**Radio-controlled toy humanoid robot with a claw cannon**

**Who and why**
- For children of 8 and over, who want a robot that walks, poses and shows off, not a car with a head.
- Closed left fist; the right forearm opens as a claw round a toy cannon with light and sound. It fires nothing, and the claw need not grip.

**Play targets**
- Walks in looks, drives ahead and back, and turns on the spot; top speed at least 100 mm/s.
- Arms, waist and claw move by remote control, each full move within 1.5 s. Poses hold with the motors off.
- Each hand bears 20 g.
- 1 hour of play per charge at 6 W average.

**Size and abuse**
- At most 400 mm high with arms down, and 1.8 kg.
- Lifted by one hand: 40 N upward.
- A child will twist hips, waist and shoulders with 0.5 N m; nothing may break.

**Must fit**
- Our 2.4 GHz handset (separate project).
- 4.8 V supply, as on our test benches.
- Wall adapters of 7.5 to 12 V with a 5.5 x 2.1 mm plug; full within 24 hours, and safe if left on for days.

**Environment and standards**
- Dry rooms, 5 to 35 °C, hard level floors.
- EN 71-1, EN 62115, ASTM F963. No access to cells without a tool.

**Volume, cost and making**
- 60,000 a year.
- Works cost at most USD 28, tools written off over three years.
- We are a toy maker with our own toolroom, plastics hall, decorating and hand assembly lines. Nearby suppliers offer turning, sheet work, wire forming, casting, rubber, blown and extruded plastics, textiles, electronics, motors and packaging.
- Each powered unit must run on a bench before it is shut into the body.

The designer's answer:

**1. What the joints have to lift**

I size at 1.8 kg. Estimated masses are 0.27 kg for each foot, 0.73 kg for everything above the waist and 0.17 kg for the right arm.

- Hip: the feet stand on the floor, so two hips carry 1.26 kg. At 15° of swing, with 134 mm from hip to ankle: 6.2 N × 134 mm × sin 15° = 0.21 N m.
- Waist, tilted 20°: 7.2 N × 80 mm × sin 20° = 0.20 N m, plus about 0.06 N m for the heavier right arm. With 20 g in that hand alone, 157 mm out, it is 0.29 N m.
- Shoulder, arm level: 1.67 N × 80 mm, plus 20 g at the muzzle 175 mm out, gives 0.17 N m.

One drive of 0.3 N m therefore serves all five joints, but the waist so narrowly that it must be measured.

**2. Walking without lifting a foot**

A true walk must bring the centre of mass over one foot. With the legs 115 mm apart and soles 72 mm wide, that means a shift of at least 21 mm. Tilting the upper body 20° shifts it only 0.73 × 80 × sin 20° / 1.6 = 12 mm, so the robot would fall.

Both feet therefore stay down and roll. Each has a free 16 mm toe roller and two 32 mm tyred wheels under the heel. In a stride one foot is held and the other driven while the hips swing. With both feet driven the robot glides, and driven opposite ways it turns on the spot.

- The wheel drive is a 130-size motor, a worm and one spur stage: 24 × 30/10 = 72:1.
- At 500°/s the speed is π × 32 × 500/360 = 140 mm/s.
- The rated 0.04 N m gives 2.5 N at the tyre. Rolling resistance of 5% of the weight needs 0.9 N.

**3. Keeping the body upright on two swinging legs**

Powered ankles would add two motors and their leads. Instead, a steel link in each leg runs beside the hip-to-ankle line and keeps the sole level; a second, shorter one bends the knee a few degrees. Both are 1.5 mm galvanised strip. They hang from an acetal drum keyed into the pelvis, whose crank also stops the hip at ±15°.

**4. One gearbox, five times**

Cost decides this. Five different drives would need five sets of gear tools. One pattern makes 300,000 gearboxes a year from one set.

- A brushed 130 motor drives a worm and two spur stages: 24 × 34/10 × 32/9 = 290:1.
- With an estimated efficiency of 0.34, 0.3 N m needs 0.3/(290 × 0.34) = 3.0 mN m from the motor. That is about 0.8 A at 3.8 mN m/A, plus friction.
- The worm's lead angle is 5.7°, so friction should hold a pose without current. A plain spur train is easier to push back.
- Gears are acetal, the first two on 2 mm steel pins, in an ABS case and lid. Plain journals replace ball bearings.
- A leaf switch and a cam on the output give the home position; moves are timed from there. Encoders would cost more than a toy's accuracy is worth.

**5. When a child twists a limb**

Such a worm is hard to drive backwards, so a forced limb could strip teeth. The output gear drives its shaft through six sloping dogs under a 20 N spring. Without friction they slip at 20 N / tan 33° × 7.7 mm = 0.24 N m. Friction on the flanks and along the shaft should raise this to about 0.5 N m. At 0.5 N m the last gear's teeth carry 500/11.2 = 45 N, or about 35 MPa at the root; acetal yields at about 65.

The elbows use the same spring with smaller dogs and slip at an estimated 0.2 N m. The wheels need no clutch, because the tyres skid first.

**6. Slim arms and a claw that opens round a cannon**

The big gearbox is 30 mm wide and will not fit the upper arm. A bought N20 gear motor, 298:1, lies along it and turns the forearm. Taking the whole arm's 0.17 kg at 45 mm, plus 20 g at 113 mm, it needs 0.10 N m against 0.15 rated.

In the right forearm another N20 turns an M3 lead screw. A collar moves 9 mm and swings three petals by 30°, in 0.9 s at 10 mm/s. The collar clips to its nut carrier and lets go at about 25 N, which is about 3 N at the thumb's tip. The motor's 20 N peak stays below that.

**7. Where the weight and the wires go**

Four AA NiMH cells would fit the chest only in place of gearboxes or board, and would sit high. They lie in the left foot instead. A steel bar, 15 × 15 × 60 mm and 106 g, balances their 108 g in the right foot.

The price is a 22 AWG pair that climbs the whole leg. It is laid through a slit in the hip drum, close to the pivot, so leads can be finished with plugs beforehand. The 130 motors have 26 AWG leads; the home switches, elbows and claw have 28 AWG. The claw's leads cross the elbow inside its rubber hose.

The main board in the back has one bridge per motor and a 0.1 A charger.

**8. Shells for 60,000 a year**

At this volume injection moulding wins for nearly every piece. Shells are ABS, generally 2 mm thick, with 1.5° of draft on the skins. Limbs split lengthwise, so journals, saddles and screw posts draw straight out of two-plate moulds. The feet need a slide for the lower edge.

The visor is smoked PC and the tyres are TPE. The elbow hubs are die-cast zinc, because a flatted 3 mm shaft would crush plastic. Links are stamped, clutch springs coiled and the counterweight sawn. Motors, pins, screws, O-rings, speaker, switch and socket are bought.

The carrying handle is a moulded channel on two screws. Across its 57 mm opening, 40 N gives 570 N·mm on about 76 mm³, or 8 MPa.

**Making it, in order**

1. Press worms on motors; build, grease and bench-test gearboxes, wheel drives and elbow motors.
2. Lay drum, links, gearbox, roller and leads in the inner leg halves, then close them.
3. Fit wheel drive and pack or weight on each sole; screw the sole under its foot.
4. Build the claw: motor, cannon, nut carrier, collar, then the petals hooked in one by one; run it on the bench in a jig that holds the petals' hinges as the forearm will.
5. Close the upper arms on their motors, and the forearms on fist or claw; slide a shoulder gearbox's shaft into each arm.
6. Close the head on visor and lamp board.
7. Close waist band and pelvis round the waist gearbox and both hip drums.
8. Lay speaker, switch, socket and board in the back, then lower body, arms and head, plugging in each. Close the chest and test, then fit handle and shoulder caps.

For service, six screws under the left sole reach the pack. The torso is not meant to be reopened: of its six screws, two lie under the handle and two under the cemented shoulder caps.

**Check against the brief**

- Fist, claw and cannon: met as drawn, with an LED in the muzzle and the speaker in the back; nothing is fired.
- Height: met, 355 mm of 400 with the legs straight.
- Mass: met on estimate, 1.6 kg of 1.8; to be weighed.
- Speed: met by calculation, 140 mm/s gliding against 100. The walking gait is slower.
- Walking look, reversing and turning on the spot: to be tested, above all the turn, in which the toe rollers must skid.
- Moves within 1.5 s: met at rated speeds for each joint alone; the claw is slowest at 0.9 s. An open claw must also shut as the right arm comes down, and one move after the other would take 0.9 + 80/120 = 1.57 s. The controller therefore starts the shoulder 0.2 s before the claw is shut, which gives 1.37 s: met by calculation. The model leaves out this early start: there the shoulder waits until the claw is shut. In those 0.2 s the arm sinks 24°, from 105° to 81°. Even at 76°, with the claw 27° open, the claw's frame lies 24 mm outside the thigh and the fingers are ahead of it. Clearance with the elbow and waist turned is to be tested.
- Poses held unpowered: to be tested, since they rely on friction in the worms and, at the elbows, in the gear motors.
- 20 g in each hand: met by calculation at the shoulder, with 0.17 of 0.3 N m, and at the elbow, with 0.10 of 0.15; the waist, at 0.29 of 0.3, is to be measured.
- 40 N lift: 8 MPa in the grip, where ABS yields at about 40; screws and bosses to be tested.
- 0.5 N m twist: to be tested. The slip torque depends on grease and friction.
- 1 hour: 1.3 Ah × 4.8 V / 6 W = 1.04 h. That leaves almost no margin, and drained in an hour, cells give less than their rated capacity, so it is probably missed. AA cells of higher capacity are needed, with the charging time worked out anew.
- 4.8 V supply and charging plug: met, 4 × 1.2 V and a 5.5 x 2.1 mm socket.
- Charging: 1.3 Ah at 0.1 A is 13 h before losses; to be tested at 7.5 and 12 V, as the current falls when warm. It is a thirteenth of capacity, more than NiMH makers usually allow for days on end, so the charger still needs a timer to be safe.
- Handset link, temperature range and toy standards: to be tested. The cells are behind screws.
- Bench testing: met; each drive is complete before its shell closes on it.
- Works cost: not costed, so USD 28 stays open until parts, labour and tools are priced. The common gearbox, plain journals, home switches and two-plate moulds serve it.

**Trade-offs and open points**

- Soles clear the floor by 3.6 mm, so carpets and sills stop it.
- Toe rollers skid when it turns on the spot. If they hold it back, castors must replace them.
- The wheels touch down only 22 mm behind the ankles, so a push backwards tips it soonest. This isn't settled: the tipping angle must be worked out from the weighed parts, and the wheels moved back if driving can upset it.
- The controller must sequence arm and claw moves to keep the hands off the thighs.

design.py (build123d, millimetres) builds the pieces and their assembly, and ends with product, the parts list, where each made piece names the folder of its shop programs. Its other words: bodies: what moves as one, the first standing still; joins: how the copies of a body hold; joints: a tree, each at 0 in the pose drawn; stops: copies that meet at the end of a range; loops: pins that close a linkage; couples: gears, screws, belts and cables; rolls: how it runs on the floor; cables: drawn only; order: each copy with the way it comes from, and how far; show: about six seconds of the product at work; along: threaded on before the wire is fixed; bends: pressed aside as the other moves; yearly: how many are made in a year; spec: the ratings, loads, sizes and flows of such a product; drives: what moves each axis; tools: tool points with their payload; balances: it walks, flies, swims or balances. Part 1 of 5:

FILE: design.py
"""Remote-controlled toy humanoid with a claw cannon.

Every shell is drawn on its parting plane, with Z along the pull of its mould. Limbs are drawn for the robot's left side.
"""
import functools
import math
from bisect import bisect
from itertools import accumulate

from build123d import *


WALL = 2.0
DRAFT, LEAST = 1.5, 0.6  # on skins; on ribs, bosses and edges
RIB = 1.2
SEAT = 0.1  # round a piece that is trapped or cemented
PLAY, LEG_PLAY = 0.25, 0.2  # on the diameter of a moulded journal
LEAD_IN = 0.4
ROOT_R = 1  # inside corners that carry load
FAR = 70  # beyond any shell
LEFT, RIGHT = 1, -1
FRONT, BACK = 1, -1
OUTER, INNER = 1, -1

# Axes, in the product's frame; heights count from under the soles, which the wheels carry clear of the floor
RIDE = 2.6
LEG_X, LEG_Y = 57.5, 3
HIP_Z, KNEE_Z, ANKLE_Z = 162, 113, 28
WAIST_Z = 200
TORSO_Y = -17  # of the neck and both shoulders
SHOULDER_X, SHOULDER_Z, SHOULDER_TILT = 88, 290, 28
ELBOW_DROP, ELBOW_SLANT = 10.5, 26  # the elbow's axis runs along the upper arm
FOREARM_AT, FOREARM_SLANT = (67.5, -78), 84
HIP_RANGE, WAIST_RANGE, NECK_RANGE = 15, 20, 30  # to each side
ARM_RANGE, ELBOW_RANGE, PETAL_RANGE, FINGER_RANGE = (25, 105), (-45, 45), 30, (-5, 25)

STRIDE = {LEFT: 6, RIGHT: -6}  # of the thigh, backward
ARM_SWING = {LEFT: 28, RIGHT: 76}
ELBOW_TURN = {LEFT: 1, RIGHT: 2}
PETAL_OPEN, FINGER_SET = 27, {"outer": 0, "top": -4, "bottom": 2}

# Shell screws: a boss in one half meets a well in the other. Each is (x, y, height of the meeting face, side of the head).
SCREW_D, SCREW_L, PILOT_D, PILOT_DEPTH, BOSS_D = 2.6, 8, 2.1, 8.5, 5.4
WELL_D, WELL_WALL, WELL_FLOOR, WELL_COLLAR = 5.5, 1.2, 1.6, 1
SMALL_SCREW_D, SMALL_SCREW_L, SMALL_PILOT_D, SMALL_BOSS_D = 2.2, 6.5, 1.75, 4.6

# Outer bodies. A row is: place along the body, its two edges, its depth below and above the parting, fullness of the section.
# An end is (depth, fullness). A turned profile is (place along the axis, radius).

# Torso: X across, Y up
TORSO = dict(rows=[(194, -35, 35, 42, 19, 3.3), (207, -37.8, 37.8, 42.5, 20, 3.3), (224, -48.5, 48.5, 44.5, 24, 3.1), (240, -56.5, 56.5, 46.5, 27, 3),
                   (256, -60, 60, 47.5, 29, 3), (287, -58, 58, 46, 28, 3)], end=(14, 3))
COLLAR = dict(rows=[(266, 11, 54, 28, 23, 3), (282, 16, 56, 32, 25.5, 3), (298, 25.5, 57, 31, 27, 3), (317, 33, 56, 28, 25, 3)], end=(15, 2.3))
COWL = dict(rows=[(260.5, 50, 80, 35, 35, 3), (298, 51, 95.5, 35.5, 35.5, 3), (333.5, 53, 104, 35, 35, 3)], start=(34, 2.1), end=(31, 2.1))
COWL_RING = dict(rows=[(261.5, 42, 65, 31.5, 31.5, 3.2), (295, 44, 70, 32, 32, 3.2), (324, 46, 78, 31.5, 31.5, 3.2)], start=(30, 2.1), end=(29, 2.1))
COWL_FACE, COWL_BULKHEAD = 0.5, 3
PECTORAL = dict(at=(30, 261), radii=(32, 25), angle=32, base=22, top=36.5)
STERNUM = dict(at=(0, 244), radii=(21, 17), angle=0, base=24, top=31)
BACK_PANEL, BACK_PANEL_Z = [(0, 219), (41, 219, 8), (46, 277, 10), (0, 277)], 49.5
TORSO_HEM, SHUT_OFF = [(0, 205), (20, 205.5), (FAR, 210.5)], 3.5  # the lean of an edge where the mould's halves shut on each other
BELT_SEAM = [(16, 217.4), (43, 218.4), (43, 219.2), (16, 218.2)]
JEWEL, JEWEL_RIM, JEWEL_HIGH = [(0, 201), (13, 208.5), (14.6, 212.5), (8.2, 217.6)], 2.6, 2.3
JEWEL_GATE = [(-1.6, 217), (1.6, 217), (1.6, 218.5), (-1.6, 218.5)]  # room for what is left of its gate
CAP, CAP_RAISED = [(66.5, 268, 7), (103, 345), (63.7, 345)], 1.5
CAP_PULL, CAP_BACK_Y, RECESS = (13, 13), 315, 0.8  # its mould opens tilted forward and outward
VENTS, VENT_SIZE, VENT_SLANT = [(39.5, 303), (40.2, 306.7), (40.8, 310.2)], (4.2, 1.5), -30
DIMPLE_AT, DIMPLE_D = (42, 273.5), 3
COLLAR_RIDGE, COLLAR_RIDGE_RAISED = [(19.5, 283), (22, 283), (36.5, 308), (34, 308)], 0.9
COWL_SEAM = [(47.2, 283), (48.2, 283), (51.7, 313), (50.7, 313)]
FLANK_DISC_AT, FLANK_DISC_SLANT = (52.8, 231), -27
HANDLE, HANDLE_OPENING = [(38, 260, 3), (38, 312, 12), (22, 327, 6)], [(28.5, 259), (28.5, 308.5, 6), (18.5, 318, 4)]
HANDLE_THICK, HANDLE_WALL, HANDLE_SCREWS = 6, 2.4, [(33, 270), (-33, 270)]
HANDLE_POCKETS, HANDLE_POCKET = [(33, 263.8), (-33, 263.8)], (2, 3.6)  # radius and depth; the back's gate lies under one
TORSO_SCREWS = [(x * side, y, level, BACK) for x, y, level in ((34, 240, 14), (76, 322, 14), (31, 288, 14)) for side in (LEFT, RIGHT)]

# Pelvis and waist band, in the same directions
PELVIS = dict(rows=[(139.5, -24, 24, 20, 33, 2.8), (150, -25.5, 25.5, 22.5, 35.3, 2.8), (160, -30, 30, 24, 37.3, 2.7), (170, -36.3, 36.3, 25, 39, 2.6), (178, -42, 42, 25.5, 40, 2.5),
                    (185.5, -45.5, 45.5, 25.5, 40.4, 2.5), (189.5, -44.3, 44.3, 25, 40.2, 2.55), (192.5, -41, 41, 24, 39.4, 2.7), (195, -36.2, 36.2, 22, 38, 3)], start=(8, 2.6))
HIP_BARREL_R, HIP_BARREL_PLAY, PELVIS_SIDE = 18.5, 0.4, 30.5
SHIELD, SHIELD_SUNK, SHIELD_FLANK = [(0, 157.5), (5.5, 157.5, 4), (8.3, 168), (10, 182), (18.5, 190), (0, 190)], 1.5, 20
PELVIS_GROOVE = [(0.8, 141), (0.8, 158)]
PELVIS_SLOT = [(10.2, 184.4), (16.6, 189.3)]
BUCKLE_Y, BUCKLE_R, BUCKLE_Z, BUCKLE_SLITS = 166, 7, 39.6, (1.8, 4.6, 1.2)  # the slits: from, to, width
PELVIS_SCREWS = [(18, 184, 25, BACK), (-18, 184, 25, BACK), (0, 152, 23, BACK)]
BAND = {FRONT: [(-3, 34.55), (26, 34.1, 13), (35, 19, 20), (36.3, 0)], BACK: [(-3, 34.5), (3.5, 34.2, 7), (18, 14, 20), (19, 0)]}  # turned about the waist's axis
BAND_TOP, BAND_BOTTOM = [(0, 9), (FAR, 30)], -23

# Head: X backward, Y up, Z to its left
HEAD = dict(rows=[(294.5, -37.5, 3, 19.4, 19.4, 2.4), (301, -42.3, 4.3, 22, 22, 2.55), (305, -43.9, 5.2, 24.2, 24.2, 2.6), (312, -44.8, 6.5, 25.8, 25.8, 2.6),
                  (322, -45, 7, 26.2, 26.2, 2.6), (333, -44.9, 6.3, 24.7, 24.7, 2.55), (339, -44.6, 4.3, 21.8, 21.8, 2.5), (344.5, -44.4, 1, 17.2, 17.2, 2.55),
                  (351.5, -44, -4, 13.3, 13.3, 2.6)], start=(3, 2.2), end=(6.5, 2.3))
VISOR = [(0, 309), (10, 309.3), (18, 310.3, 1.5), (18.7, 320), (18.2, 329.6, 1.5), (10, 331.2), (0, 331.7)]
VISOR_FRONT, VISOR_R, VISOR_THICK, VISOR_FLANGE = -44.4, 40, 3, 1.2
VISOR_RIM, VISOR_RIM_RAISED, VISOR_RIM_FLANK = [(0, 304.5), (10, 304.8), (21.6, 306.4, 5), (22.6, 320), (21.8, 333.6, 5), (10, 336), (0, 336.6)], 2, 14
LENS, LENS_Y, LENS_SEAT = [(4.8, -5, 4), (5.2, 5.2, 1.8)], 340.5, -43.6
MOUTH, MOUTH_Y, MOUTH_SEAT = [(8.8, -3.7), (9.2, 0), (4.2, 4)], 303, -44.3
MOUTH_PAD = [(0, 298), (10, 298.2, 1.5), (10.8, 303.5, 1.5), (6.5, 307.5), (0, 307.6)]
MOUTH_DOTS, CHIN_SLOT = (2, 1.2, 1.2), [(1.2, 293), (1.2, 298.9)]  # the dots: place and diameter
JAW_SEAM = [(-37, 300), (-22, 304.2), (-22, 305.2), (-37, 301)]
EAR_AT, EAR_PAD, EAR = (-21.5, 321), 26.6, [(14, 0), (13.6, 1.8), (11, 2.8), (10.5, 4.6), (8, 5.4), (0, 5.6)]
PEG_D = 3
NECK = [(275.1, 6.5), (275.4, 9.9), (276.7, 9.9), (276.95, 9), (280.9, 9), (281.4, 15), (283.1, 15), (283.35, 12), (287.2, 12), (287.6, 18.3), (298, 18.6)]
NECK_BORE = [(274, 7), (283, 7), (283.3, 10), (289.2, 10), (289.6, 16.3), (300, 16.6)]
NECK_LUG, NECK_RING, NECK_RING_Y = (19, 4), (18, 2), 278
HEAD_SCREWS = [(-8, 337, -8, LEFT), (-6, 307, -10, LEFT)]

# Leg: X backward, Y up, Z outward
THIGH = dict(rows=[(108, -36, 24, 25, 25.5, 2.8), (125, -37.5, 24, 25.5, 26.2, 2.8), (140, -37.5, 24, 25.2, 25.7, 2.8), (156, -36, 24, 20.6, 23, 2.8),
                   (181, -33, 23, 19.5, 18.5, 2.8)], end=(20, 2.4))
HIP_SOCKET_R, HIP_SOCKET_Z, HIP_SOCKET_FLARE = 20.2, -16.5, 10  # round the barrel
KNEE_GAP, KNEE_GAP_SLOPE, KNEE_DISC_R, KNEE_DEPTH = 0.3, 0.05, 8.5, {OUTER: 25.8, INNER: 25.3}
PIVOT_D = 7
HIP_COVER, HIP_COVER_RAISED = [(-27, 176, 8), (14, 176, 8), (15, 152, 14), (-21, 124, 5), (-28, 150, 20)], 1.5
HIP_DISC_AT, HIP_DISC_R, HIP_BOSS = (-7, 161), 10.5, (4, 20)  # the boss: its height over the cover, and the lean of its flank
KNEE_CAP, KNEE_CAP_WALL = [(0, 97.5), (7.5, 97.5, 8), (19, 114, 8), (10.5, 137, 12), (0, 137)], 1.6
KNEE_CAP_DOME = dict(at=(0, 115.5), radii=(22.5, 18.2), angle=90, base=6, top=22.5)
KNEE_CAP_X, KNEE_CAP_STEM = -25, (120, 132, 1.6)
THIGH_SCREWS = [(-22, 158, 10, INNER), (16.5, 118.5, -13.5, INNER)]
COVER_SCREW, COVER_CUP_R, COVER_CUP_FLOOR = (-19.5, 137, 22.2), 3.4, 1.2
SHIN = dict(rows=[(34, -27, 25, 26, 26, 3), (46, -34, 30, 28, 28, 3), (60, -37, 33, 29, 29.5, 3), (74, -38, 34, 29.5, 30, 3), (90, -38, 32, 29, 29.3, 3),
                  (117, -34, 23, 24.5, 24.8, 3)])
SHIN_RIDGE = dict(rows=[(42, -31.5, -15, 9, 9, 4.5), (56, -37.4, -15, 11, 11, 4.5), (76, -41, -15, 14.5, 14.5, 4.5), (92, -41.2, -15, 19, 19, 4), (104, -39.6, -15, 22, 22, 3.6),
                        (117, -34.6, -15, 20, 20, 3.2)], start=(2, 3))
SHIN_SCOOP = [(-FAR, 70), (-43, 77), (-38.7, 87, 20), (-37.2, 97, 60), (-33.6, 120), (-FAR, 120)]  # under the knee cap
CALF_BOSS = dict(rows=[(-14, 57, 75, 24, 24, 2.2), (-2, 52, 80, 32.5, 32.5, 2.2), (10, 49, 83, 36.3, 36.3, 2.2), (23, 52, 80, 31, 31, 2.2)], end=(6, 2))
CALF_GROOVES, CALF_GROOVE = (61.5, 64.5, 67.5, 70.5), (10, 17, 1.2, 0.6)  # from, to, width and depth
SHIN_FOOT_Y, ANKLE_TONGUE_R, ANKLE_DEPTH = 38, 7, {OUTER: 26, INNER: 26}
SHIN_SCREWS = [(-28, 86, 14, INNER), (24.5, 60, 12, INNER)]
FOOT = dict(rows=[(-112, -24, 30, 35.5, 35.5, 2.3), (-76, -32, 38, 37.5, 37.5, 2.5), (-39, -44.5, 50.5, 38, 38, 3), (-10, -48, 54, 37.5, 37.5, 4.4),
                  (54, -46, 52, 37, 37, 4.2)], start=(28, 2.3), end=(22, 2.8))
SOLE_Y = 3  # the shell's lower edge, over the sole plate and its pads
FOOT_MOUTH = dict(rows=[(36, -43.6, 38, 31, 31, 3), (62, -43.6, 38, 31, 31, 3)])
FOOT_PANEL, FOOT_PANEL_FROM = [(-78, 52), (-76, 32, 20), (-72, 20, 1), (-27, 20, 1), (-21, 33, 20), (-3, 43.5, 0.8), (-24, 41, 12), (-43.5, 45, 1), (-44, 52)], 17
TOE_RIM, TOE_RIM_RAISED = [(-80, -5), (-76, -5), (-77, 22), (-81, 45), (-85, 45), (-81, 22)], 1
INSTEP_PLATE, INSTEP_RIBS, INSTEP_RIB = (-73, 14.5, 0.8), (-55, -64), (1.6, 10, 0.8)  # the plate: from, half width, height
WELT, WELT_RAISED = [(-78, -5), (FAR, -5), (FAR, 36), (27, 36, 4), (23, 17, 2), (-78, 17)], 0.7  # round the sole, and up the heel
HUB_PAD_R, HUB_PAD_Z, HUB = 16, 38.5, [(14, 0), (13.3, 4), (11.5, 7.5), (8, 8.3), (7.3, 6.5), (4.6, 6.5), (4, 8.5), (0, 8.8)]
HUB_NOTCHES, EAR_NOTCHES = (6, 9, 6.2), (10, 11.2, 1.2)  # number, from radius, floor
HUB_HOLLOW, EAR_HOLLOW = [(10.5, 4.7, ROOT_R), (12, 0)], [(8, 3.3), (10, 0)]
FOOT_SCREWS = [(-99.5, 10.5, 11, INNER), (-48.5, 39.5, 15, INNER), (42, 26, 22, INNER)]
# In the leg, a short link leads the shin, and a long one keeps the sole level
KNEE_LINK_PINS, FOOT_LINK_PINS = ((6.6, -4.8), (18, -14)), ((-24, -23), (-24, -4))  # from the hip, and from the knee or the ankle
LINK_Z, LINK_THICK, LINK_WIDE, LINK_PIN_D, LINK_PLAY = -11, 1.5, 8.6, 4, 0.1
LINK_BOWS = {"knee": (40, -12), "foot": (52, 9)}  # along the link and aside: each passes round a screw post
LINK_WEB, FOOT_WEB = 1.5, (5.6, 7, 4.5)  # webs of a pin's post; in the foot, their reach below it, above it and to each side
HIP_BOX_TILT, HIP_BUFFER, HIP_BUFFER_R = 8, (-2.5, 136), 2.2  # the gearbox leans forward in the thigh; the buffer is the hip's stop ahead
DRUM_R, DRUM_FLANGE_R, DRUM_STEM, DRUM_FACE, DRUM_END, DRUM_SLIT, DRUM_DRAFT = 11.5, 13.5, 10, -12.3, -40, 2.4, 1
# Each foot runs on a free toe roller and a pair of driven wheels, so that the robot goes ahead, backs and turns
ROLLER_AT, ROLLER_D, ROLLER_WIDE, ROLLER_WALL = (-87.5, 4.8), 16, 8, 1.8
WHEEL_AT, WHEEL_Z, WHEEL_WIDE, WHEEL_WEB = (25, 13), 9.5, 8, 1.5
TYRE_D, RIM_D, TYRE_FROM, TYRE_KEYS, TYRE_KEY = 32, 26, 0.5, 6, (2, 0.8)
DRIVE_GEAR, DRIVE_GEAR_Z, DRIVE_AXLE_D, DRIVE_AXLE_HEX = 30, (2.7, 6.7), 6, 5
AXLE_GATE_ROOM = (4.1, 0.4)  # diameter and depth, in a wheel's socket, for the stub of the axle's gate
DRIVE_CASE = [(-31.5, -10, 2.5), (10, -10, 2.5), (10, 17.8, 9), (-6.6, 17.8, 1), (-6.6, 36, 2.5), (-31.5, 36, 2.5)]  # about the wheels' axle
DRIVE_SCREWS = [(-25.8, 1.2, 2, INNER), (-3.2, 12.1, 2, INNER)]
DRIVE_WEBS = [(-31, -1.8, -22.8, 6), (-6.2, 12.1, -0.2, 17)]  # they join the lid's screw wells to its wall
DRIVE_EARS, DRIVE_EAR, DRIVE_EAR_Y = [(-24, 13.2), (-24, -13.2), (14, 0)], (3.6, 1.8), -5.5  # an ear: half width and thickness
SOLE_SCREWS = [(x, 30.3 * side) for x in (-81, -12, 30) for side in (OUTER, INNER)]
SOLE_THICK, SOLE_CUP = 2.4, 2.8
CELL_D, CELL_L, CELLS_X = 14.5, 50.5, -47  # four cells IEC HR6 (AA) side by side
SLEEVE, CELL_TABS, BAY_PLAY, BAY_HIGH = 0.2, 1, 0.4, 8  # over the cells, at each of their ends, and round the pack
WEIGHT_SIDE, WEIGHT_LONG = 15, 60  # square bar as heavy as the pack, in the other foot
PACK_PLUG, PACK_PLUG_X = (7.8, 24, 7.2), -12.1  # JST SM, two ways, mated

# Arm: X along the shoulder's axis, Y up, Z forward; the rest along the elbow's axis and along the forearm
ARM_ROOT = [(-17.4, 3), (-17.1, 6.2), (-6.8, 6.8), (-5, 17.5), (-3.2, 17.5), (-2.95, 15), (0.6, 15), (0.95, 19.5), (2.8, 19.5), (4.4, 17.2), (10.5, 13.5, 9), (14, 0)]
ARM_ROOT_BORE = [(-4.2, 0), (-3.2, 13), (4, 13), (8.6, 11.3), (11.8, 0)]
UPPER_ARM = dict(rows=[(-8, 2, 18.5, 12, 12, 2.4), (2, -6, 19.3, 14.5, 14.5, 2.5), (17, -10, 18.8, 14.8, 14.8, 2.6), (32, -10, 18, 14.4, 14.4, 2.6), (46, -10, 16.4, 13, 13, 2.5)])
MUSCLES = [dict(at=(20, -3.2), radii=(14.5, 13.2), angle=200, base=4, top=18.3), dict(at=(37, -3.1), radii=(17.2, 17.1), angle=10, base=3, top=20)]  # deltoid and biceps
ELBOW_SOCKET_AT, ELBOW_SOCKET_R = 38, 21
ELBOW_NECK = [(41, 13), (47, 17.2), (49, 16.9), (53, 13.6), (56.7, 12.5), (56.9, 10.2), (59.1, 10.2), (59.3, 12.7), (60.8, 12.7), (61.6, 0)]
ELBOW_BORE = [(39, 9.4), (47.6, 15), (52.2, 11.6), (54.6, 10.8), (54.9, 8.2), (58.9, 8.2), (59.6, 0)]
ELBOW_MOTOR_AT, ELBOW_BULKHEAD, ELBOW_CLUTCH_AT = 59.5, 58, 63.1
ELBOW_RAMPS, ELBOW_FLANGE, ELBOW_SEAT, ELBOW_HUB_LONG, KEY_SIDE, KEY_LONG, KEY_WEB = (3.9, 6.1, 42), 1.2, 5.5, 10, 15, 4.5, 1.8  # of the elbow's slip clutch
ARM_HOSE, FOREARM_HOSE, HOSE_BOSS_R, HOSE_D = (16.5, 25.8), (-38, 30.8), 8.5, 4.5
HOSE_BOSS_FEET = {ARM_HOSE: 12.2, FOREARM_HOSE: 10}  # radius
HOSE_BENDS, HOSE_SAG = {LEFT: ((27, 75), (15, 95)), RIGHT: ((15, 95), (15, 120))}, {LEFT: 14, RIGHT: 55}  # radius and angle at each end
GROMMET = [(HOSE_D / 2, -3.4), (5.3, -3.4), (5.3, -2.35), (3.8, -2.35), (3.8, 0), (7.5, 0), (7.3, 1.4), (3.6, 3.2), (HOSE_D / 2, 3.2)]  # (radius, height)
SHOULDER_LUG, ELBOW_LUG = (-8, -3.3, 23), (59.4, 61.9, 17.5, 6)  # from, to, reach, half width
ARM_CABLE_AT, ARM_MASTER = (9, 0), 60
UPPER_ARM_SCREWS = [(17, 7.5, 2.5, BACK), (41, -12, 3.5, BACK)]
FOREARM = [(-59, 0), (-58, 7), (-53, 16), (-45, 23), (-36, 28), (-24, 31.4), (-12, 32), (0, 30.5), (12, 28), (22, 25.3)]
CUFF = [(16, 21), (20, 27, 3), (26, 29, 8), (34.4, 27.5, 3), (36.3, 0)]
ELBOW_CONE = [(47, 21.6), (51, 22.3), (51.5, 23), (55.5, 23.6), (56, 24.3), (60, 24.8), (60.5, 25.4), (68, 25.6, 10), (78, 19)]
MOTOR_BULGE = dict(rows=[(-38, -35, -8, 13, 13, 6), (-10, -37.5, -8, 14, 14, 6), (11, -38, -8, 14, 14, 6), (21, -25, -8, 13, 13, 6)], start=(5, 3), end=(2.5, 3))
BULGE_STEP = dict(rows=[(-25, -31, -8, 21, 21, 6), (6, -29.5, -8, 20, 20, 6)], start=(4, 3), end=(3, 3))
DISC_PAD_R, DISC_PAD_Z, DISC = 11.5, 31.8, [(9, 0), (8.6, 2), (6.4, 2.7), (5.8, 1.7), (3.8, 1.7), (3.2, 3), (0, 3.2)]
FOREARM_SCREWS = {LEFT: [(-37, 11, 13, BACK), (14, 10, 13, BACK), (0, -30, 2, BACK)], RIGHT: [(-37, 11, 13, BACK), (0, -30.5, 2, BACK)]}
GUARD = dict(rows=[(-19, -14, 14, 0, 12, 3.5), (4, -18, 18, 0, 15, 3.5), (28, -16, 16, 0, 13, 3.5), (49, -9, 9, 0, 7, 3)], start=(4, 3), end=(7, 2.5))
GUARD_PEGS = (-8, 12)
GUARD_BASE, GUARD_BOSS = 24, dict(at=(6, 0), radii=(13, 10), angle=0, base=15.5, top=18.5)
FIST = dict(rows=[(36.5, -17.5, 20.5, 25, 11, 2.8), (47, -20, 22.3, 25, 14, 2.8), (60, -21.5, 22.2, 19, 14.5, 2.6), (73, -23.8, 21.8, 10, 13, 2.5), (85, -24.8, 20.6, 5.5, 8, 2.4)],
            start=(4, 3), end=(13, 2.9))
FIST_PARTING, WRIST, WRIST_FLANGE = 9, (13, 7), 2.5
FIST_FINGERS, FIST_FINGER_R, FIST_CURL = [(-16.6, 53.5, 84, 27.3), (-5.6, 52.5, 85.6, 28.8), (5, 52.5, 84.8, 28.3), (15, 53, 82.3, 26)], 6.6, 2.9  # middle, from, to, depth; fullness
THUMB = {INNER: [dict(at=(49, -19.2), radii=(7.4, 6.5), angle=0, base=9, top=17), dict(at=(49, -18.3), radii=(6.8, 6.2), angle=0, base=18.5, top=26)],
         OUTER: [dict(at=(49, -19.2), radii=(7.2, 6.3), angle=0, base=0.5, top=5)]}
FIST_HOLLOW, FIST_HOLLOW_Y, FIST_HOLLOW_FLARE = [(59, 4), (59.6, -12.5, 3), (68.6, -10, 6), (71, 4)], -19, 30  # in the curl of the forefinger, from the side
FIST_SCREWS = [(45, 11, 1.5, INNER), (45, -9, 1.5, INNER)]

# Claw, in the right forearm
PETAL_HINGE, PETAL_EDGE, FOREARM_EDGE = (-26.3, 26.4), -19.3, -21.6
PETAL_TURNS, PETAL_SIDE, PETAL_INNER, PETAL_GAP = {"outer": 0, "top": 90, "bottom": -90}, 16.3, -19.6, 0.5
TONGUE_WIDE, TONGUE_WEB, KNUCKLE_R, STUB_D, STUB_END, GUSSET = 9, 2.6, 3, 3.8, 7.3, (5, 13)
LEVER, LEVER_LEAN, LEVER_TIP_R = 17.9, -1, 2
PETAL_NECK = dict(rows=[(-24, -6.6, 6.6, 0, 5.7, 5), (-12, -6.6, 6.6, 0, 5.9, 5), (5, -6.6, 6.6, 0, 5.2, 5), (34, -6.6, 6.6, 0, 5.2, 5)])  # of the outer petal
PETAL_BASE = {"outer": 26.3, "side": PETAL_SIDE + PETAL_GAP}
FINGER_PIVOTS = {"outer": (44.5, 0, 29), "side": (50, 2.5, 31)}
# A fork and its cover, about the finger's pivot
FORK_WIDE, FORK_HIGH, FORK_FROM, FORK_TO, FORK_ROUND = 26, 7.4, {"outer": -15.5, "side": -20}, 8.5, (6.5, 3)
FORK_COVER_FROM, FORK_COVER_THICK, FORK_FLOOR, FORK_HUMP = -11.5, 7.2, 1.9, 1.3
FORK_COVER_POCKET = [(4.2, 7.2, 0.6), (7, 7.2, 0.6), (7, 11.2, 0.6), (4.2, 11.2, 0.6)]  # cores out each cheek
FORK_SCREWS = [(-7, 9.4), (-7, -9.4)]
FINGER_HUB_R, FINGER_WIDE, FINGER_STUB_D, FINGER_STUB_END, FINGER_RING = 7, 11, 3.5, 9.4, (3.5, 1.5)
FINGER_RING_AT = 7.9
FINGER_TAIL, FINGER_TAIL_TURN = 8.6, 148  # its stop
FINGERS = {"outer": dict(root=34, rise=10.5, drop=-30, tip=[(0, 4.3), (10, 4.3), (10.5, 5.7), (28, 6.4), (28.5, 5.9), (42.8, 5.5, 0.6), (43, 0)]),
           "side": dict(root=28.5, rise=-9, drop=-22, tip=[(0, 4.3), (10, 4.3), (10.4, 4.9), (28, 4.9), (28.4, 4.6), (34.3, 4.5, 0.5), (34.5, 0)])}
FINGER_BAR = (5.2, 4.6)  # half its height and half its width
CLEVIS, CLEVIS_WIDE, CLEVIS_GAP = [(-5, -6.4, 3), (8.5, -6.4, 1.5), (8.5, 6.4, 1.5), (-5, 6.4, 3)], 15, (1, 4.5, 4.8)  # the gap under a cheek: from, beside the tongue, height
CLAW_CORE = [(28.4, -28), (28.3, -23.35), (26, -23.3), (23.1, 31.5), (19.9, 31.6), (19.7, 47)]  # (radius, place), as the cannon
CLAW_POCKET, CLAW_DRUM_R, CLAW_KEEL, CLAW_FLAT = (9.5, -18.5, 29.5), 18.4, 8.8, (20.3, 22)  # a pocket: beside the pad, from, to; a flat: height and start
CLAW_LUGS, CLAW_LUG_Y = [(20, -20.8), (33, -20.8), (33, 8), (26.3, 8.5), (26, 20), (20, 20.3)], (7.1, 11.6)  # beside the outer petal's neck
CUFF_BORE_R = 20.4
CLAW_MOTOR_AT, LEAD_SCREW_L, LEAD_SCREW_PITCH, CLAW_SLEEVE = 3.5, 20, 0.5, 1.3
GUIDE_TURNS, GUIDE, GUIDE_END = (135, -135), (7.6, 12.5, 1.3), -30.3
CLAW_PLUG, CLAW_PLUG_AT, CLAW_PLUG_WAY = (4.4, 7.6, 13), (14.3, 0), (3.6, 7)  # Molex PicoBlade, four ways, mated; its smaller half passes the way
PETAL_STOP = [(16.4, -18.6), (19.9, -19.9), (23.2, -12.4)]  # (radius, place): along an open petal's lever, and on to the frame's wall
PETAL_STOP_R = 17.2
PETAL_RIBS, PETAL_RIB_Z = ((-8, 8), (12, 8)), 24.8  # from and to, on either side
COLLAR_R, COLLAR_CORE_R, COLLAR_FLANGE = 12, 6, 1.8
# Two barbed springs of the collar sit in notches of the nut's carrier, and let go when a petal is forced
CARRIER_SIDE, CARRIER_NOSE, CATCH_AT, CATCH_WIDE, CATCH_THICK, BARB_HIGH, BARB_FLANK = 7, 4, 13.9, 6, 1.4, 0.6, 50
CANNON = [(19, 47), (18.8, 50), (17.4, 50.5), (16.8, 72.5), (16, 72.7), (15.8, 74), (9.6, 89), (8.6, 89.2), (8.2, 92.5), (6.8, 93), (6.4, 97)]
MUZZLE_D, CANNON_SCREW_R, LAMP_AT, CANNON_SLIT = 8, 11.3, 82, (1.4, 54)
MUZZLE_NOTCHES, MUZZLE_NOTCH = 12, (7.5, 1.1, 90)  # floor, width, start

# Gearbox: one pattern for both hips, the waist and both shoulders. Z is the output's axis
FINE, COARSE, BACKLASH, SHIFT = 0.5, 0.7, 0.08, 0.35  # modules
WORM_D, WORM_LONG = 5, 7.5
WORM_WHEEL, FIRST_PINION, SECOND_WHEEL, SECOND_PINION, OUTPUT_WHEEL = 24, 10, 34, 9, 32
SECOND_TURN, FIRST_TURN = 8, -50  # each axle as seen from the next
FIRST_Z, SECOND_Z, OUTPUT_Z = (-1.5, 1.5, 6.9), (-4.6, 3.5, 6.7), (-4.4, 1.6)
CASE, CASE_ROOM, CASE_WALL = [(-13.8, -15.2, 14.5), (57.3, -15.2, 3), (57.3, 15.2, 3), (-13.8, 15.2, 14.5)], 7.6, 1.5
CASE_SCREWS, CRADLE, CASE_EAR = [(9, 12.4), (9, -12.4), (45, -12)], (27, 38), 18
MOTOR_AT, AXLE_D, AXLE_L = 28.3, 2, 16  # motor of size 130, pins ISO 2338
SHAFT_D, SHAFT_HEX, SHAFT_BORE, SHAFT_Z, MASTER_FLAT = 7, 6, 3, (-18, 15), 2.8  # one corner of the hexagon is cut back to the master flat
CLUTCH_DOGS, DOG_HIGH, DOG_PLAY, CLUTCH_RAMPS = 6, 0.8, 0.04, (6.5, 8.9, 33)  # from radius, to radius, lean of the flanks
CAM_AT, CAM_DWELL, CAM_R = 167, 30, 6.6
LEAF_X, LEAF_ROOT, LEAF_LONG, LEAF_LEADS = -6.2, 7, 10.8, (-3.4, 10.4)  # the home switch: the cam meets its leaves well clear of their root
CLUTCH_SPRING, SPRING_FITTED = dict(wire=0.9, outer=12, active_coils=2, free_length=14.3), 5.95  # 20 N as fitted
SHIM, CLIP, CLIP_MOUTH, GROOVE_WIDE = (7, 13, 0.3), (6, 12, 0.7), 5.26, 0.74  # DIN 988 and DIN 6799: bore, outside, thickness
LID_LIP, AXLE_Z = 1.6, -7.7
SHOULDER_BOX_AT, WAIST_BOX_AT = -26.7, -9.2

# Electrics in the torso and head
BOARD_SIZE, BOARD_AT, BOARD_Z, BOARD_THICK = (72, 31), (0, 260.5), -36, 1.6
BOARD_WINGS, BOARD_CORNER = (42, -9, 6), 1  # for the wheels' plugs: reach, from, to
BOARD_SCREWS, BOARD_RESTS = [(32.5, -1), (-32.5, -1)], [(15.9, 239, 247), (10, 274, 278)]  # ribs under the plugs: across, from, to
PLUG_ROW = 11.5
PLUGS = {**{name: (x, PLUG_ROW) for name, x in {"left shoulder": 28.5, "left elbow": 16, "head": 4, "right arm": -13.5, "right shoulder": -28.5}.items()},
         **{name: (x, -PLUG_ROW) for name, x in {"left hip": 28.5, "battery": 18.7, "switch": 8.9, "waist": -2.1, "speaker": -11.1, "socket": -18.2, "right hip": -28.5}.items()},
         "left wheels": (38.2, -4), "right wheels": (-38.2, -4)}
SPEAKER_AT, SPEAKER_D, SPEAKER_THICK = (0, 255.5), 28, 5
SWITCH_AT, SOCKET_AT = (0, WAIST_Z + sum(CRADLE) / 2), (-25, 230.5)  # miniature slide switch with M2 ears at 19, barrel socket 5.5 x 2.1
SWITCH_BODY, SWITCH_HOLES, SWITCH_EAR = (12.7, 6.6, 6.35), (-9.5, 9.5), (0.5, 2)
LAMP_BOARD_SIZE, LAMP_BOARD_AT, LEAD_GRIP = (30, 15), (-31, 320), (-21, 309)


def sin(degrees):
    return math.sin(math.radians(degrees))


def cos(degrees):
    return math.cos(math.radians(degrees))


def polar(radius, angle, about=(0, 0)):
    return about[0] + radius * cos(angle), about[1] + radius * sin(angle)


def swing(about, angle):
    """A turn about an axis along Z."""
    return Pos(*about) * Rot(0, 0, angle) * Pos(-about[0], -about[1])


def whole(shapes):
    return Compound(shapes) if isinstance(shapes, list) else shapes


def fused(first, *others):
    return functools.reduce(lambda a, b: whole(a.fuse(b)), others, first)


def less(first, *others):
    return functools.reduce(lambda a, b: whole(a.cut(b)), others, first)


def room_in(skin, *ribs):
    """The hollow of a shell, between its ribs and bosses."""
    return whole(skin.cut(*ribs))


def common(a, b):
    return whole(a.intersect(b))


def section(s, a0, a1, depth, fullness, tilt, base):
    """Half of a rounded section at Y = s, from the parting to its crown. Its sides lean in by the draft, and it tilts along Y for the draft of the ends."""
    middle, half, high = (a0 + a1) / 2, (a1 - a0) / 2, depth - base
    lean = min(sin(DRAFT) * abs(high), 0.6 * half)
    fine = []
    for k in range(161):
        turn = 90 - 90 * cos(k * 180 / 160)
        rise = abs(sin(turn)) ** (2 / fullness) if 0 < k < 160 else 0
        fine.append((middle + (half - lean * rise) * math.copysign(abs(cos(turn)) ** (2 / fullness), cos(turn)), s + tilt * abs(high) * rise, base + high * rise))
    run = [0, *accumulate(math.dist(a, b) for a, b in zip(fine, fine[1:]))]
    points = [fine[0]]
    for k in range(1, 12):
        i = bisect(run, run[-1] * k / 12) - 1
        share = (run[-1] * k / 12 - run[i]) / (run[i + 1] - run[i])
        points.append(tuple(a + (b - a) * share for a, b in zip(fine[i], fine[i + 1])))
    ways = [Vector(-lean, way * tilt * abs(high), way * high).normalized() * (run[-1] / 12) for way in (1, -1)]
    return Wire([Edge.make_spline([*points, fine[-1]], ways, parameters=list(range(13)), scale=False), Edge.make_line(fine[-1], fine[0])])


def between(rows, s):
    """The row at s, on smooth curves through the given ones that never overshoot them."""
    rates = [[(v - u) / (b[0] - a[0]) for u, v in zip(a, b)] for a, b in zip(rows, rows[1:])]
    slopes = [rates[0], *([2 * p * q / (p + q) if p * q > 0 else 0 for p, q in zip(a, b)] for a, b in zip(rates, rates[1:])), rates[-1]]
    k = min(max(bisect([r[0] for r in rows], s) - 1, 0), len(rows) - 2)
    h = rows[k + 1][0] - rows[k][0]
    t = (s - rows[k][0]) / h
    return [(1 + 2 * t) * (1 - t) ** 2 * a + t * (1 - t) ** 2 * h * p + t * t * (3 - 2 * t) * b + t * t * (t - 1) * h * q
            for a, b, p, q in zip(rows[k], rows[k + 1], slopes[k], slopes[k + 1])]


def body(side, inset, rows, start=None, end=None, count=24):
    """The half of a smooth body on one side of the parting, lofted along Y. With an inset it lies that far inside the skin, and runs past the parting and past open ends."""
    rows = [(s, a0, a1, above if side > 0 else below, fullness) for s, a0, a1, below, above, fullness in rows]
    first, last = rows[0][0] + (inset if start else -abs(inset) / 2), rows[-1][0] - (inset if end else -abs(inset) / 2)
    fine = []
    for k in range(301):
        s = first + (last - first) * (1 - cos(k * 180 / 300)) / 2
        (_, a0, a1, high, fullness), ahead = between(rows, s), between(rows, s + 0.1)
        steep = [math.hypot(1, (b - a) / 0.1) for a, b in zip((a0, a1, high), ahead[1:])]
        a0, a1, high, share = a0 + inset * steep[0], a1 - inset * steep[1], high - inset * steep[2], 1
        for how, gone in ((start, s - first), (end, last - s)):
            if how and gone < (depth := max(how[0] - inset, 1.5)):
                round_part = (1 - (1 - max(gone, 0) / depth) ** how[1]) ** (1 / how[1])
                share *= 0.15 + 0.85 * round_part
        middle = (a0 + a1) / 2
        fine.append((s, middle + (a0 - middle) * share, middle + (a1 - middle) * share, high * share, fullness))
    run = [0, *accumulate(math.hypot(b[0] - a[0], max(abs(v - u) for u, v in zip(a[1:4], b[1:4]))) for a, b in zip(fine, fine[1:]))]
    wires = []
    for k in range(count):
        i = min(bisect(run, run[-1] * k / (count - 1)) - 1, len(fine) - 2)
        a, b, t = fine[i], fine[i + 1], (run[-1] * k / (count - 1) - run[i]) / (run[i + 1] - run[i])
        s, a0, a1, high, fullness = (u + (v - u) * t for u, v in zip(a, b))
        wires.append(section(s, a0, a1, side * high, fullness, sin(DRAFT) * (1 - 2 * k / (count - 1)) * 0.8, -side * abs(inset) / 4))
    return Solid.make_loft(wires)


def lengthwise(side, inset, rows, **ends):
    """The same, lofted along X."""
    return Rot(0, 0, -90) * body(side, inset, [(s, -a1, -a0, *rest) for s, a0, a1, *rest in rows], **ends)


def outline(points, z=0.0):
    """A closed outline through (x, y) points; a point with a third number has its corner rounded by that radius."""
    path = []
    for before, (x, y, *radius), after in zip([points[-1], *points], points, [*points[1:], points[0]]):
        corner = Vector(x, y, z)
        if not radius:
            path.append([corner])
            continue
        a, b = ((Vector(*p[:2], z) - corner).normalized() for p in (before, after))
        half = a.get_angle(b) / 2
        back = radius[0] * cos(half) / sin(half)
        path.append([corner + a * back, corner + (a + b).normalized() * radius[0] * (1 / sin(half) - 1), corner + b * back])
    edges = []
    for here, following in zip(path, [*path[1:], path[0]]):
        edges += [Edge.make_three_point_arc(*here)] if here[1:] else []
        edges.append(Edge.make_line(here[-1], following[0]))
    return Wire(edges)


def grown(points, by):
    """The same outline, further out all round."""
    ring = list(zip([points[-1], *points], points, [*points[1:], points[0]]))
    turn = math.copysign(1, sum(p[0] * b[1] - p[1] * b[0] for _, p, b in ring))
    out = []
    for a, p, b in ring:
        u, v = (Vector(q[1] - r[1], r[0] - q[0]).normalized() * turn for q, r in ((p, a), (b, p)))
        shift = (u + v) * by / (1 + u.dot(v))
        out.append((p[0] + shift.X, p[1] + shift.Y, *(max(r + by * math.copysign(1, u.cross(v).Z * turn), 0.2) for r in p[2:])))
    return out


def both(points):
    """An outline that is symmetric about Y, from its right half."""
    ring = [*points, *((-x, *rest) for x, *rest in points[::-1] if x)]
    return [p for a, p, b in zip([ring[-1], *ring], ring, [*ring[1:], ring[0]]) if not a[1] == p[1] == b[1]]


def box_outline(x0, y0, x1, y1, *radius):
    return [(x0, y0, *radius), (x1, y0, *radius), (x1, y1, *radius), (x0, y1, *radius)]


def prism(points, z0, z1, draft=0.0):
    """The outline at z0, drawn to z1; with draft it narrows on the way."""
    if draft:
        return Solid.make_loft([outline(points, z0), outline(grown(points, -abs(z1 - z0) * math.tan(math.radians(draft))), z1)], ruled=True)
    return Solid.extrude(Face(outline(points, z0)), (0, 0, z1 - z0))


def slab(x0, y0, z0, x1, y1, z1):
    return Solid.make_box(abs(x1 - x0), abs(y1 - y0), abs(z1 - z0), Plane((min(x0, x1), min(y0, y1), min(z0, z1))))


def post(at, radius, z0, z1, draft=0.0):
    """A round post of that radius at z0; with draft it narrows toward z1."""
    plane = Plane((*at[:2], z0), x_dir=(cos(37), sin(37), 0), z_dir=(0, 0, z1 - z0))
    if draft:
        return Solid.make_cone(radius, radius - abs(z1 - z0) * math.tan(math.radians(draft)), abs(z1 - z0), plane)
    return Solid.make_cylinder(radius, abs(z1 - z0), plane)


def turned(profile, side=0, inset=0.0, smooth=False):
    """A body of revolution about X from (x, radius) points: the half on one side of the parting, or whole if it has an inset or no side."""
    if inset:
        ring = list(zip([profile[0], *profile], profile, [*profile[1:], profile[-1]]))
        normals = [Vector(b[1] - a[1], a[0] - b[0]).normalized() for a, _, b in ring]
        profile = [(x + inset * (n.X if r else math.copysign(1, n.X)), r + inset * n.Y if r else 0, *(max(c - inset, 0.5) for c in rest)) for (x, r, *rest), n in zip(profile, normals)]
    feet = [[] if not p[1] else [(p[0], 0)] for p in (profile[0], profile[-1])]
    if smooth:
        back = [profile[-1], *feet[1], *feet[0], profile[0]]
        wire = Wire([Edge.make_spline([Vector(p) for p in profile]), *(Edge.make_line(a, b) for a, b in zip(back, back[1:]))])
    else:
        wire = outline([*feet[0], *profile, *feet[1]])
    if side and not inset:
        return Solid.revolve(Face(wire), 180, Axis((0, 0, 0), (side, 0, 0)))
    return Solid.revolve(Face(wire).rotate(Axis.X, -90 * (side or 1)), 360, Axis.X)


def spun(points):
    """A body of revolution about Z from a closed outline of (radius, z) points."""
    return Solid.revolve(Face(outline(points)).rotate(Axis.X, 90), 360, Axis.Z)


def mound(side, inset, at, radii, angle, base, top):
    """An oval swelling that rises from the parting with draft to its base, and is domed from there to its top."""
    a, b = radii[0] - inset, radii[1] - inset
    foot, flare = -abs(inset) / 4, 1 + 2 * base * math.tan(math.radians(DRAFT)) / a
    crown = Edge.make_ellipse(a, top - inset - base, Plane((0, base, 0)), 0, 90)
    corners = [(0, top - inset), (0, foot), (a * flare, foot), (a, base)]
    round_one = Solid.revolve(Face(Wire([crown, *(Edge.make_line(p, q) for p, q in zip(corners, corners[1:]))])).rotate(Axis.X, 90 * side), 360, Axis.Z)
    return Pos(*at) * Rot(0, 0, angle) * round_one.transform_geometry(Matrix([[1, 0, 0, 0], [0, b / a, 0, 0], [0, 0, 1, 0], [0, 0, 0, 1]]))


def flipped(shape, plane=Plane.YZ):
    return shape.mirror(plane)


def paired(*shapes):
    return [s for shape in shapes for s in (shape, flipped(shape))]


def hexagon(across_flats, turn=0):
    return [polar(across_flats / 2 / cos(30), turn + 60 * k) for k in range(6)]


def keyed_hexagon(across_flats, turn):
    """The corner that points that way is cut back to a master flat, so that a shaft enters its socket in one position only."""
    flat = MASTER_FLAT + (across_flats - SHAFT_HEX) / 2
    half = across_flats - 2 * flat * cos(30)
    ends = [polar(hand * half, turn + 90, polar(flat, turn)) for hand in (-1, 1)]
    return [*ends, *hexagon(across_flats, turn)[1:]]


def lead_in(at, radius, z, inward):
    """The chamfer at a hole's mouth; inward is the way along Z in which the hole runs."""
    return post(at, radius + LEAD_IN, z, z + inward * (LEAD_IN + 0.05), 45)


def layer(skin, points, z0, z1, outer, inner=None, draft=LEAST):
    """What lies under an outline, between two insets of a skin."""
    patch = common(prism(points, z0, z1, draft), skin(outer))
    return patch if inner is None else less(patch, skin(inner))


def recess(skin, points, z0, z1, depth):
    """The room for a patch that is let into a skin."""
    return less(prism(points, z0, z1, -LEAST), skin(depth))


def trim(points, side, lean=LEAST):
    """Cuts a half shell back to an outline; the edge that it leaves is drafted toward the cavity."""
    return prism(points, -side * 2, side * FAR, -lean)


def rib(a, b, side, top=None, thick=RIB):
    """A drafted rib from a to b, from its top out to the wall. Without a top it reaches the parting."""
    along = Vector(b[0] - a[0], b[1] - a[1])
    place = Pos(*a[:2]) * Rot(0, 0, math.degrees(math.atan2(along.Y, along.X)))
    return place * prism(box_outline(0, -thick / 2, along.length, thick / 2), -side if top is None else top, side * FAR, -LEAST)


def screw_posts(screws, side, past=False):
    """The bosses and wells of one half, out to its wall; or what of them stands past the parting."""
    posts = []
    for x, y, level, head in screws:
        radius, tip = (WELL_D / 2 + WELL_WALL, level - head * WELL_COLLAR) if side == head else (BOSS_D / 2, level)
        if not past or tip * side < 0:
            posts.append(post((x, y), radius, tip, 0 if past else side * FAR, -LEAST))
    return posts


def screw_holes(screws, side):
    holes = []
    for x, y, level, head in screws:
        if side == head:
            floor, bore, collar = WELL_FLOOR, SCREW_D / 2 + 0.15, BOSS_D / 2 + SEAT
            profile = [(0, -2), (collar, -2), (collar, 0), (bore, 0), (bore, floor), (WELL_D / 2, floor), (WELL_D / 2 + FAR * sin(LEAST), FAR), (0, FAR)]
        else:
            profile = [(0, 0.5), (PILOT_D / 2 + 0.8, 0.5), (PILOT_D / 2 + 0.02, -0.3), (PILOT_D / 2 - 0.07, -PILOT_DEPTH), (0, -PILOT_DEPTH)]
        holes.append(Pos(x, y, level) * Rot(0, 0, 53) * spun([(r, z * head) for r, z in profile]))
    return holes


def screw_places(screws):
    return [Pos(x, y, level + head * WELL_FLOOR) * Rot(90 - 90 * head, 0, 0) for x, y, level, head in screws]


X_TO_Y = Rot(0, 0, 90)
Z_TO_X = Location(Plane.YZ)  # X becomes Y, Y becomes Z
Z_TO_Y = Rot(-90, 0, 0)  # Y becomes -Z
FACING = Location(Plane((0, 0, 0), x_dir=(0, 0, 1), z_dir=(-1, 0, 0)))  # a front view, in the frame of the head or a leg


def on_side(side, place, plane=Plane.XY):
    """The place of the right side's copy, for a piece that is mirrored or symmetric about that plane of its own."""
    if side == LEFT:
        return place
    frame = Plane(place)
    origin, x_dir, z_dir = (Vector(-v.X, v.Y, v.Z) for v in (frame.origin, frame.x_dir, frame.z_dir))
    return Location(Plane(origin, x_dir=x_dir, z_dir=-z_dir if plane == Plane.XY else z_dir))


# Frames of the links
STANCE = Pos(0, 0, RIDE)
TORSO_FRAME = STANCE * Location(Plane((0, TORSO_Y, 0), x_dir=(1, 0, 0), z_dir=(0, -1, 0)))
PELVIS_FRAME = STANCE * Location(Plane((0, LEG_Y, 0), x_dir=(1, 0, 0), z_dir=(0, -1, 0)))
HEAD_FRAME = STANCE * Location(Plane.YZ)
LEG_FRAME = Pos(LEG_X, 0, 0) * HEAD_FRAME
SHOULDER = Pos(SHOULDER_X, SHOULDER_Z) * Rot(0, 0, -SHOULDER_TILT)  # in the torso, X along the axis
ELBOW = Pos(0, -ELBOW_DROP) * Rot(0, 0, -ELBOW_SLANT)  # in the upper arm, X along the axis
FOREARM_IN_ARM = Pos(*FOREARM_AT) * Rot(0, 0, -FOREARM_SLANT)
ELBOW_IN_FOREARM = FOREARM_IN_ARM.inverse() * ELBOW
HIP, KNEE, ANKLE = (LEG_Y, HIP_Z), (LEG_Y, KNEE_Z), (LEG_Y, ANKLE_Z)


def arm_frame(side):
    return TORSO_FRAME * SHOULDER * Rot(-ARM_SWING[side], 0, 0)


def forearm_frame(side):
    return arm_frame(side) * ELBOW * Rot(ELBOW_TURN[side], 0, 0) * ELBOW_IN_FOREARM.inverse()


def crossing(a, to_a, b, to_b, near):
    """The point at these distances from a and b."""
    span = math.dist(a, b)
    toward, opening = math.degrees(math.atan2(b[1] - a[1], b[0] - a[0])), math.degrees(math.acos((to_a ** 2 + span ** 2 - to_b ** 2) / (2 * to_a * span)))
    return min((polar(to_a, toward + way * opening, a) for way in (1, -1)), key=lambda p: math.dist(p, near))

def heading(a, b):
    return math.degrees(math.atan2(b[1] - a[1], b[0] - a[0]))


def spot(place, *point):
    return tuple((place * Pos(*point)).position)


def way(place, *direction):
    return tuple(Vector(spot(place, *direction)) - place.position)


KNEE_LINK, FOOT_LINK = ([(a[0] + b[0], a[1] + b[1]) for a, b in zip((HIP, pivot), pins)] for pivot, pins in ((KNEE, KNEE_LINK_PINS), (ANKLE, FOOT_LINK_PINS)))


@functools.cache
def leg_pose(side):
    """Thigh, shin, foot and both links, in the leg's frame."""
    def led(parent, pivot, link, length):
        centre, pin = spot(parent, *pivot)[:2], spot(parent, *link[1])[:2]
        reached = crossing(centre, math.dist(pivot, link[1]), link[0], length, pin)
        return parent * swing(pivot, heading(centre, reached) - heading(centre, pin)), Pos(*link[0]) * Rot(0, 0, heading(link[0], reached))

    thigh = swing(HIP, STRIDE[side])
    shin, knee_link = led(thigh, KNEE, KNEE_LINK, math.dist(*KNEE_LINK))
    foot, foot_link = led(shin, ANKLE, FOOT_LINK, math.dist(*FOOT_LINK))
    return {"thigh": thigh, "shin": shin, "foot": foot, "knee link": knee_link, "foot link": foot_link, "hip": Location()}


def on_leg(side, link, place=Location(), plane=Plane.XY):
    return on_side(side, LEG_FRAME * leg_pose(side)[link] * place, plane)


# Gearbox: a worm and two spur stages, 290 to 1
SECOND_AT = polar(COARSE * (OUTPUT_WHEEL + SECOND_PINION) / 2, SECOND_TURN)
FIRST_AT = polar(FINE * (SECOND_WHEEL + FIRST_PINION) / 2, FIRST_TURN, SECOND_AT)
MOTOR_Y = FIRST_AT[1] + (FINE * WORM_WHEEL + WORM_D) / 2
WORM_AT, WORM_LEAD = MOTOR_AT - 2 - WORM_LONG, math.pi * FINE
CASE_FACE, CASE_SIDE = CASE_ROOM + CASE_WALL, CASE[2][1]
CLUTCH_FLANGE, SPRING_SEAT = OUTPUT_Z[1] + 1.5, OUTPUT_Z[1] - 2
LEAF_BASE, LEAF_PEG = (LEAF_X - 0.45, LEAF_ROOT + 1.6), (LEAF_X - 0.45, LEAF_ROOT - 4.4)  # the two pegs of the home switch


def toothed(module, teeth, shift=0.0):
    """An involute wheel of 20 degrees, with a tooth on X."""
    pitch = module * teeth / 2
    base, tip, root = pitch * cos(20), pitch + module * (1 + shift), pitch - module * (1.25 - shift)
    thick = module * (math.pi / 2 + 2 * shift * sin(20) / cos(20)) - BACKLASH
    involute = lambda r: math.sqrt((r / base) ** 2 - 1) - math.acos(base / r)
    half = lambda r: math.degrees(thick / 2 / pitch + involute(pitch) - involute(max(r, base)))
    while 2 * tip * sin(half(tip)) < 0.3 * module:
        tip -= 0.02
    low, edges = max(root, base), []
    flank = (low, low + 0.4 * (tip - low), tip)
    for k in range(teeth):
        turn, step = 360 * k / teeth, 360 / teeth
        for hand in (-1, 1):
            edges.append(Edge.make_three_point_arc(*(polar(r, turn + hand * half(r)) for r in flank)))
            if root < base:
                edges.append(Edge.make_line(polar(root, turn + hand * half(root)), polar(base, turn + hand * half(base))))
        edges.append(Edge.make_line(polar(tip, turn - half(tip)), polar(tip, turn + half(tip))))
        edges.append(Edge.make_line(polar(root, turn + half(root)), polar(root, turn + step - half(root))))
    face = Face(Wire(edges))
    return face if face.normal_at().Z > 0 else -face


def axle_bore(z0, z1, radius=AXLE_D / 2 + 0.07):
    """Cored from both ends."""
    flare = radius + (z1 - z0) / 2 * sin(LEAST)
    return spun([(0, z0), (flare, z0), (radius, (z0 + z1) / 2), (flare, z1), (0, z1)])


def compound_gear(levels, lower, upper):
    lower, upper = toothed(*lower), toothed(*upper)
    with BuildPart() as gear:
        for teeth, z0, z1 in ((lower, *levels[:2]), (upper, *levels[1:])):
            with BuildSketch(Plane.XY.offset(z0)):
                add(teeth)
            extrude(amount=z1 - z0)
        add(axle_bore(levels[0], levels[2]), mode=Mode.SUBTRACT)
    return gear.part


def make_worm_wheel():
    return compound_gear(FIRST_Z, (FINE, WORM_WHEEL), (FINE, FIRST_PINION, SHIFT))  # straight teeth, to leave the mould


def make_middle_gear():
    return compound_gear(SECOND_Z, (COARSE, SECOND_PINION, SHIFT), (FINE, SECOND_WHEEL, -SHIFT))


def clutch_dogs(ramps, face, grow=0.0):
    """Ramps that ride out of their notches when a limb is forced."""
    inner, outer, lean = ramps
    ramp = prism(box_outline(inner - grow, -1.1 - grow, outer + grow, 1.1 + grow), face, face - DOG_HIGH - grow, lean)
    return [Rot(0, 0, 360 * k / CLUTCH_DOGS) * ramp for k in range(CLUTCH_DOGS)]


def clip_groove(seat, reach=SHAFT_D):
    """For the DIN 6799 clip behind a spring that stands on that seat."""
    top = seat - SPRING_FITTED - SHIM[2]
    return spun(box_outline(CLIP[0] / 2, top - GROOVE_WIDE, reach, top))


def spring_pack(frame, seat):
    """The places of a clutch's spring, shim and clip."""
    low = seat - SPRING_FITTED
    return {"spring": frame * Pos(0, 0, low), "shim": frame * Pos(0, 0, low - SHIM[2]), "clip": frame * Pos(0, 0, low - SHIM[2] - GROOVE_WIDE)}


def make_output_gear():
    teeth = toothed(COARSE, OUTPUT_WHEEL, -SHIFT)
    with BuildPart() as gear:
        with BuildSketch(Plane.XY.offset(OUTPUT_Z[0])):
            add(teeth)
        extrude(amount=OUTPUT_Z[1] - OUTPUT_Z[0])
        hub, rim = SHAFT_D / 2 + 1.4, SHIM[1] / 2 + 0.6
        add(spun([(hub, OUTPUT_Z[0]), (rim, OUTPUT_Z[0]), (rim - 0.1, SPRING_SEAT), (hub + 0.1, SPRING_SEAT)]), mode=Mode.SUBTRACT)  # seat of the clutch spring
        add(axle_bore(*OUTPUT_Z, SHAFT_D / 2 + 0.1), mode=Mode.SUBTRACT)
        add(clutch_dogs(CLUTCH_RAMPS, OUTPUT_Z[1], DOG_PLAY), mode=Mode.SUBTRACT)
    return gear.part


def make_output_shaft():
    journal = CASE_FACE + 0.2
    with BuildPart() as shaft:
        for end in SHAFT_Z:
            hand = math.copysign(1, end)
            add(post((0, 0), SHAFT_D / 2 + 0.03, OUTPUT_Z[1], hand * journal, LEAST))
            add(prism(keyed_hexagon(SHAFT_HEX - 0.1, 180), hand * journal, end - hand * 0.5, LEAST))
            add(prism(keyed_hexagon(SHAFT_HEX - 0.3, 180), end - hand * 0.5, end, 35))
        with BuildSketch(Plane.XY.offset(OUTPUT_Z[1])):
            Circle(CLUTCH_RAMPS[1] + 0.2)
        extrude(amount=CLUTCH_FLANGE - OUTPUT_Z[1])
        add(clutch_dogs(CLUTCH_RAMPS, OUTPUT_Z[1]))
        lobe = [(*polar(CAM_R + 0.1, -CAM_DWELL * share), 0.5) for share in (1, 0.5, 0)] + [polar(5.6, turn) for turn in (10, -CAM_DWELL / 2, -CAM_DWELL - 10)]
        add(Rot(0, 0, CAM_AT) * prism(lobe, OUTPUT_Z[1], SECOND_Z[2] - 0.2, LEAST))  # shuts the home switch over one half of the range
        add([axle_bore(*SHAFT_Z, SHAFT_BORE / 2 - 0.15), clip_groove(SPRING_SEAT)], mode=Mode.SUBTRACT)
    return shaft.part


def motor_lead_notch():
    return prism(box_outline(CASE[1][0] - 2.5, -8, CASE[1][0] + 1, -3.5), CASE_FACE, 1, 2)


def round_floor(room, side):
    """The hollow of a case, rounded where its walls meet its floor."""
    return room.fillet(CASE_WALL / 2, room.faces().sort_by(Axis.Z)[-1 if side > 0 else 0].edges())


def make_gear_case():
    floor = -CASE_ROOM
    with BuildPart() as case:
        add(prism(CASE, CASE_ROOM, -CASE_FACE, 0.7))
        add(round_floor(prism(grown(CASE, -CASE_WALL + 0.1), CASE_ROOM, floor, 0.7), -1), mode=Mode.SUBTRACT)
        for at, top in ((FIRST_AT, FIRST_Z[0]), (SECOND_AT, SECOND_Z[0])):
            add(post(at, 2.1, top - 0.15, floor, -1))
            add([post(at, AXLE_D / 2 + 0.02, top, AXLE_Z - 0.05), lead_in(at, AXLE_D / 2, top - 0.15, -1)], mode=Mode.SUBTRACT)
        for at in CASE_SCREWS:
            add(post(at, SMALL_BOSS_D / 2 - 0.1, CASE_ROOM, floor, -LEAST))
            add(post(at, SMALL_PILOT_D / 2 + 0.04, CASE_ROOM, 0, LEAST), mode=Mode.SUBTRACT)
        for x0, x1, y0, radius in ((MOTOR_AT - 1.5, MOTOR_AT - 0.15, MOTOR_Y - 4, 3.05), (MOTOR_AT + 25.15, CASE[1][0] - 1, MOTOR_Y - 9, 5.05)):  # saddles of the motor
            saddle = prism(box_outline(x0, y0, x1, CASE[2][1] - 1), 0, floor, -0.6)
            add(less(saddle, Pos(0, MOTOR_Y) * turned([(x0 - 1, radius), (x1 + 1, radius)])))
        add(motor_lead_notch(), mode=Mode.SUBTRACT)
        Hole(SHAFT_D / 2 + 0.05)
    return case.part


def lid_lip():
    """It enters the case, and centres the lid, before the axles meet their holes."""
    edge, knee = grown(CASE, 0.03 - CASE_WALL), CASE_ROOM - LID_LIP / 2
    ring = less(fused(prism(edge, CASE_ROOM, knee), prism(edge, knee, CASE_ROOM - LID_LIP, 30)), prism(grown(edge, -RIB), CASE_ROOM, 0))
    gaps = [slab(x - 3, y - 4, 0, x + 3, y + 4, CASE_FACE) for x, y in (*CASE_SCREWS, LEAF_BASE)]
    return less(ring, *gaps, slab(CASE_SCREWS[2][0], -FAR, 0, FAR, -2.5, CASE_FACE), slab(LEAF_BASE[0], LEAF_BASE[1], 0, 0, FAR, CASE_FACE)).solids()
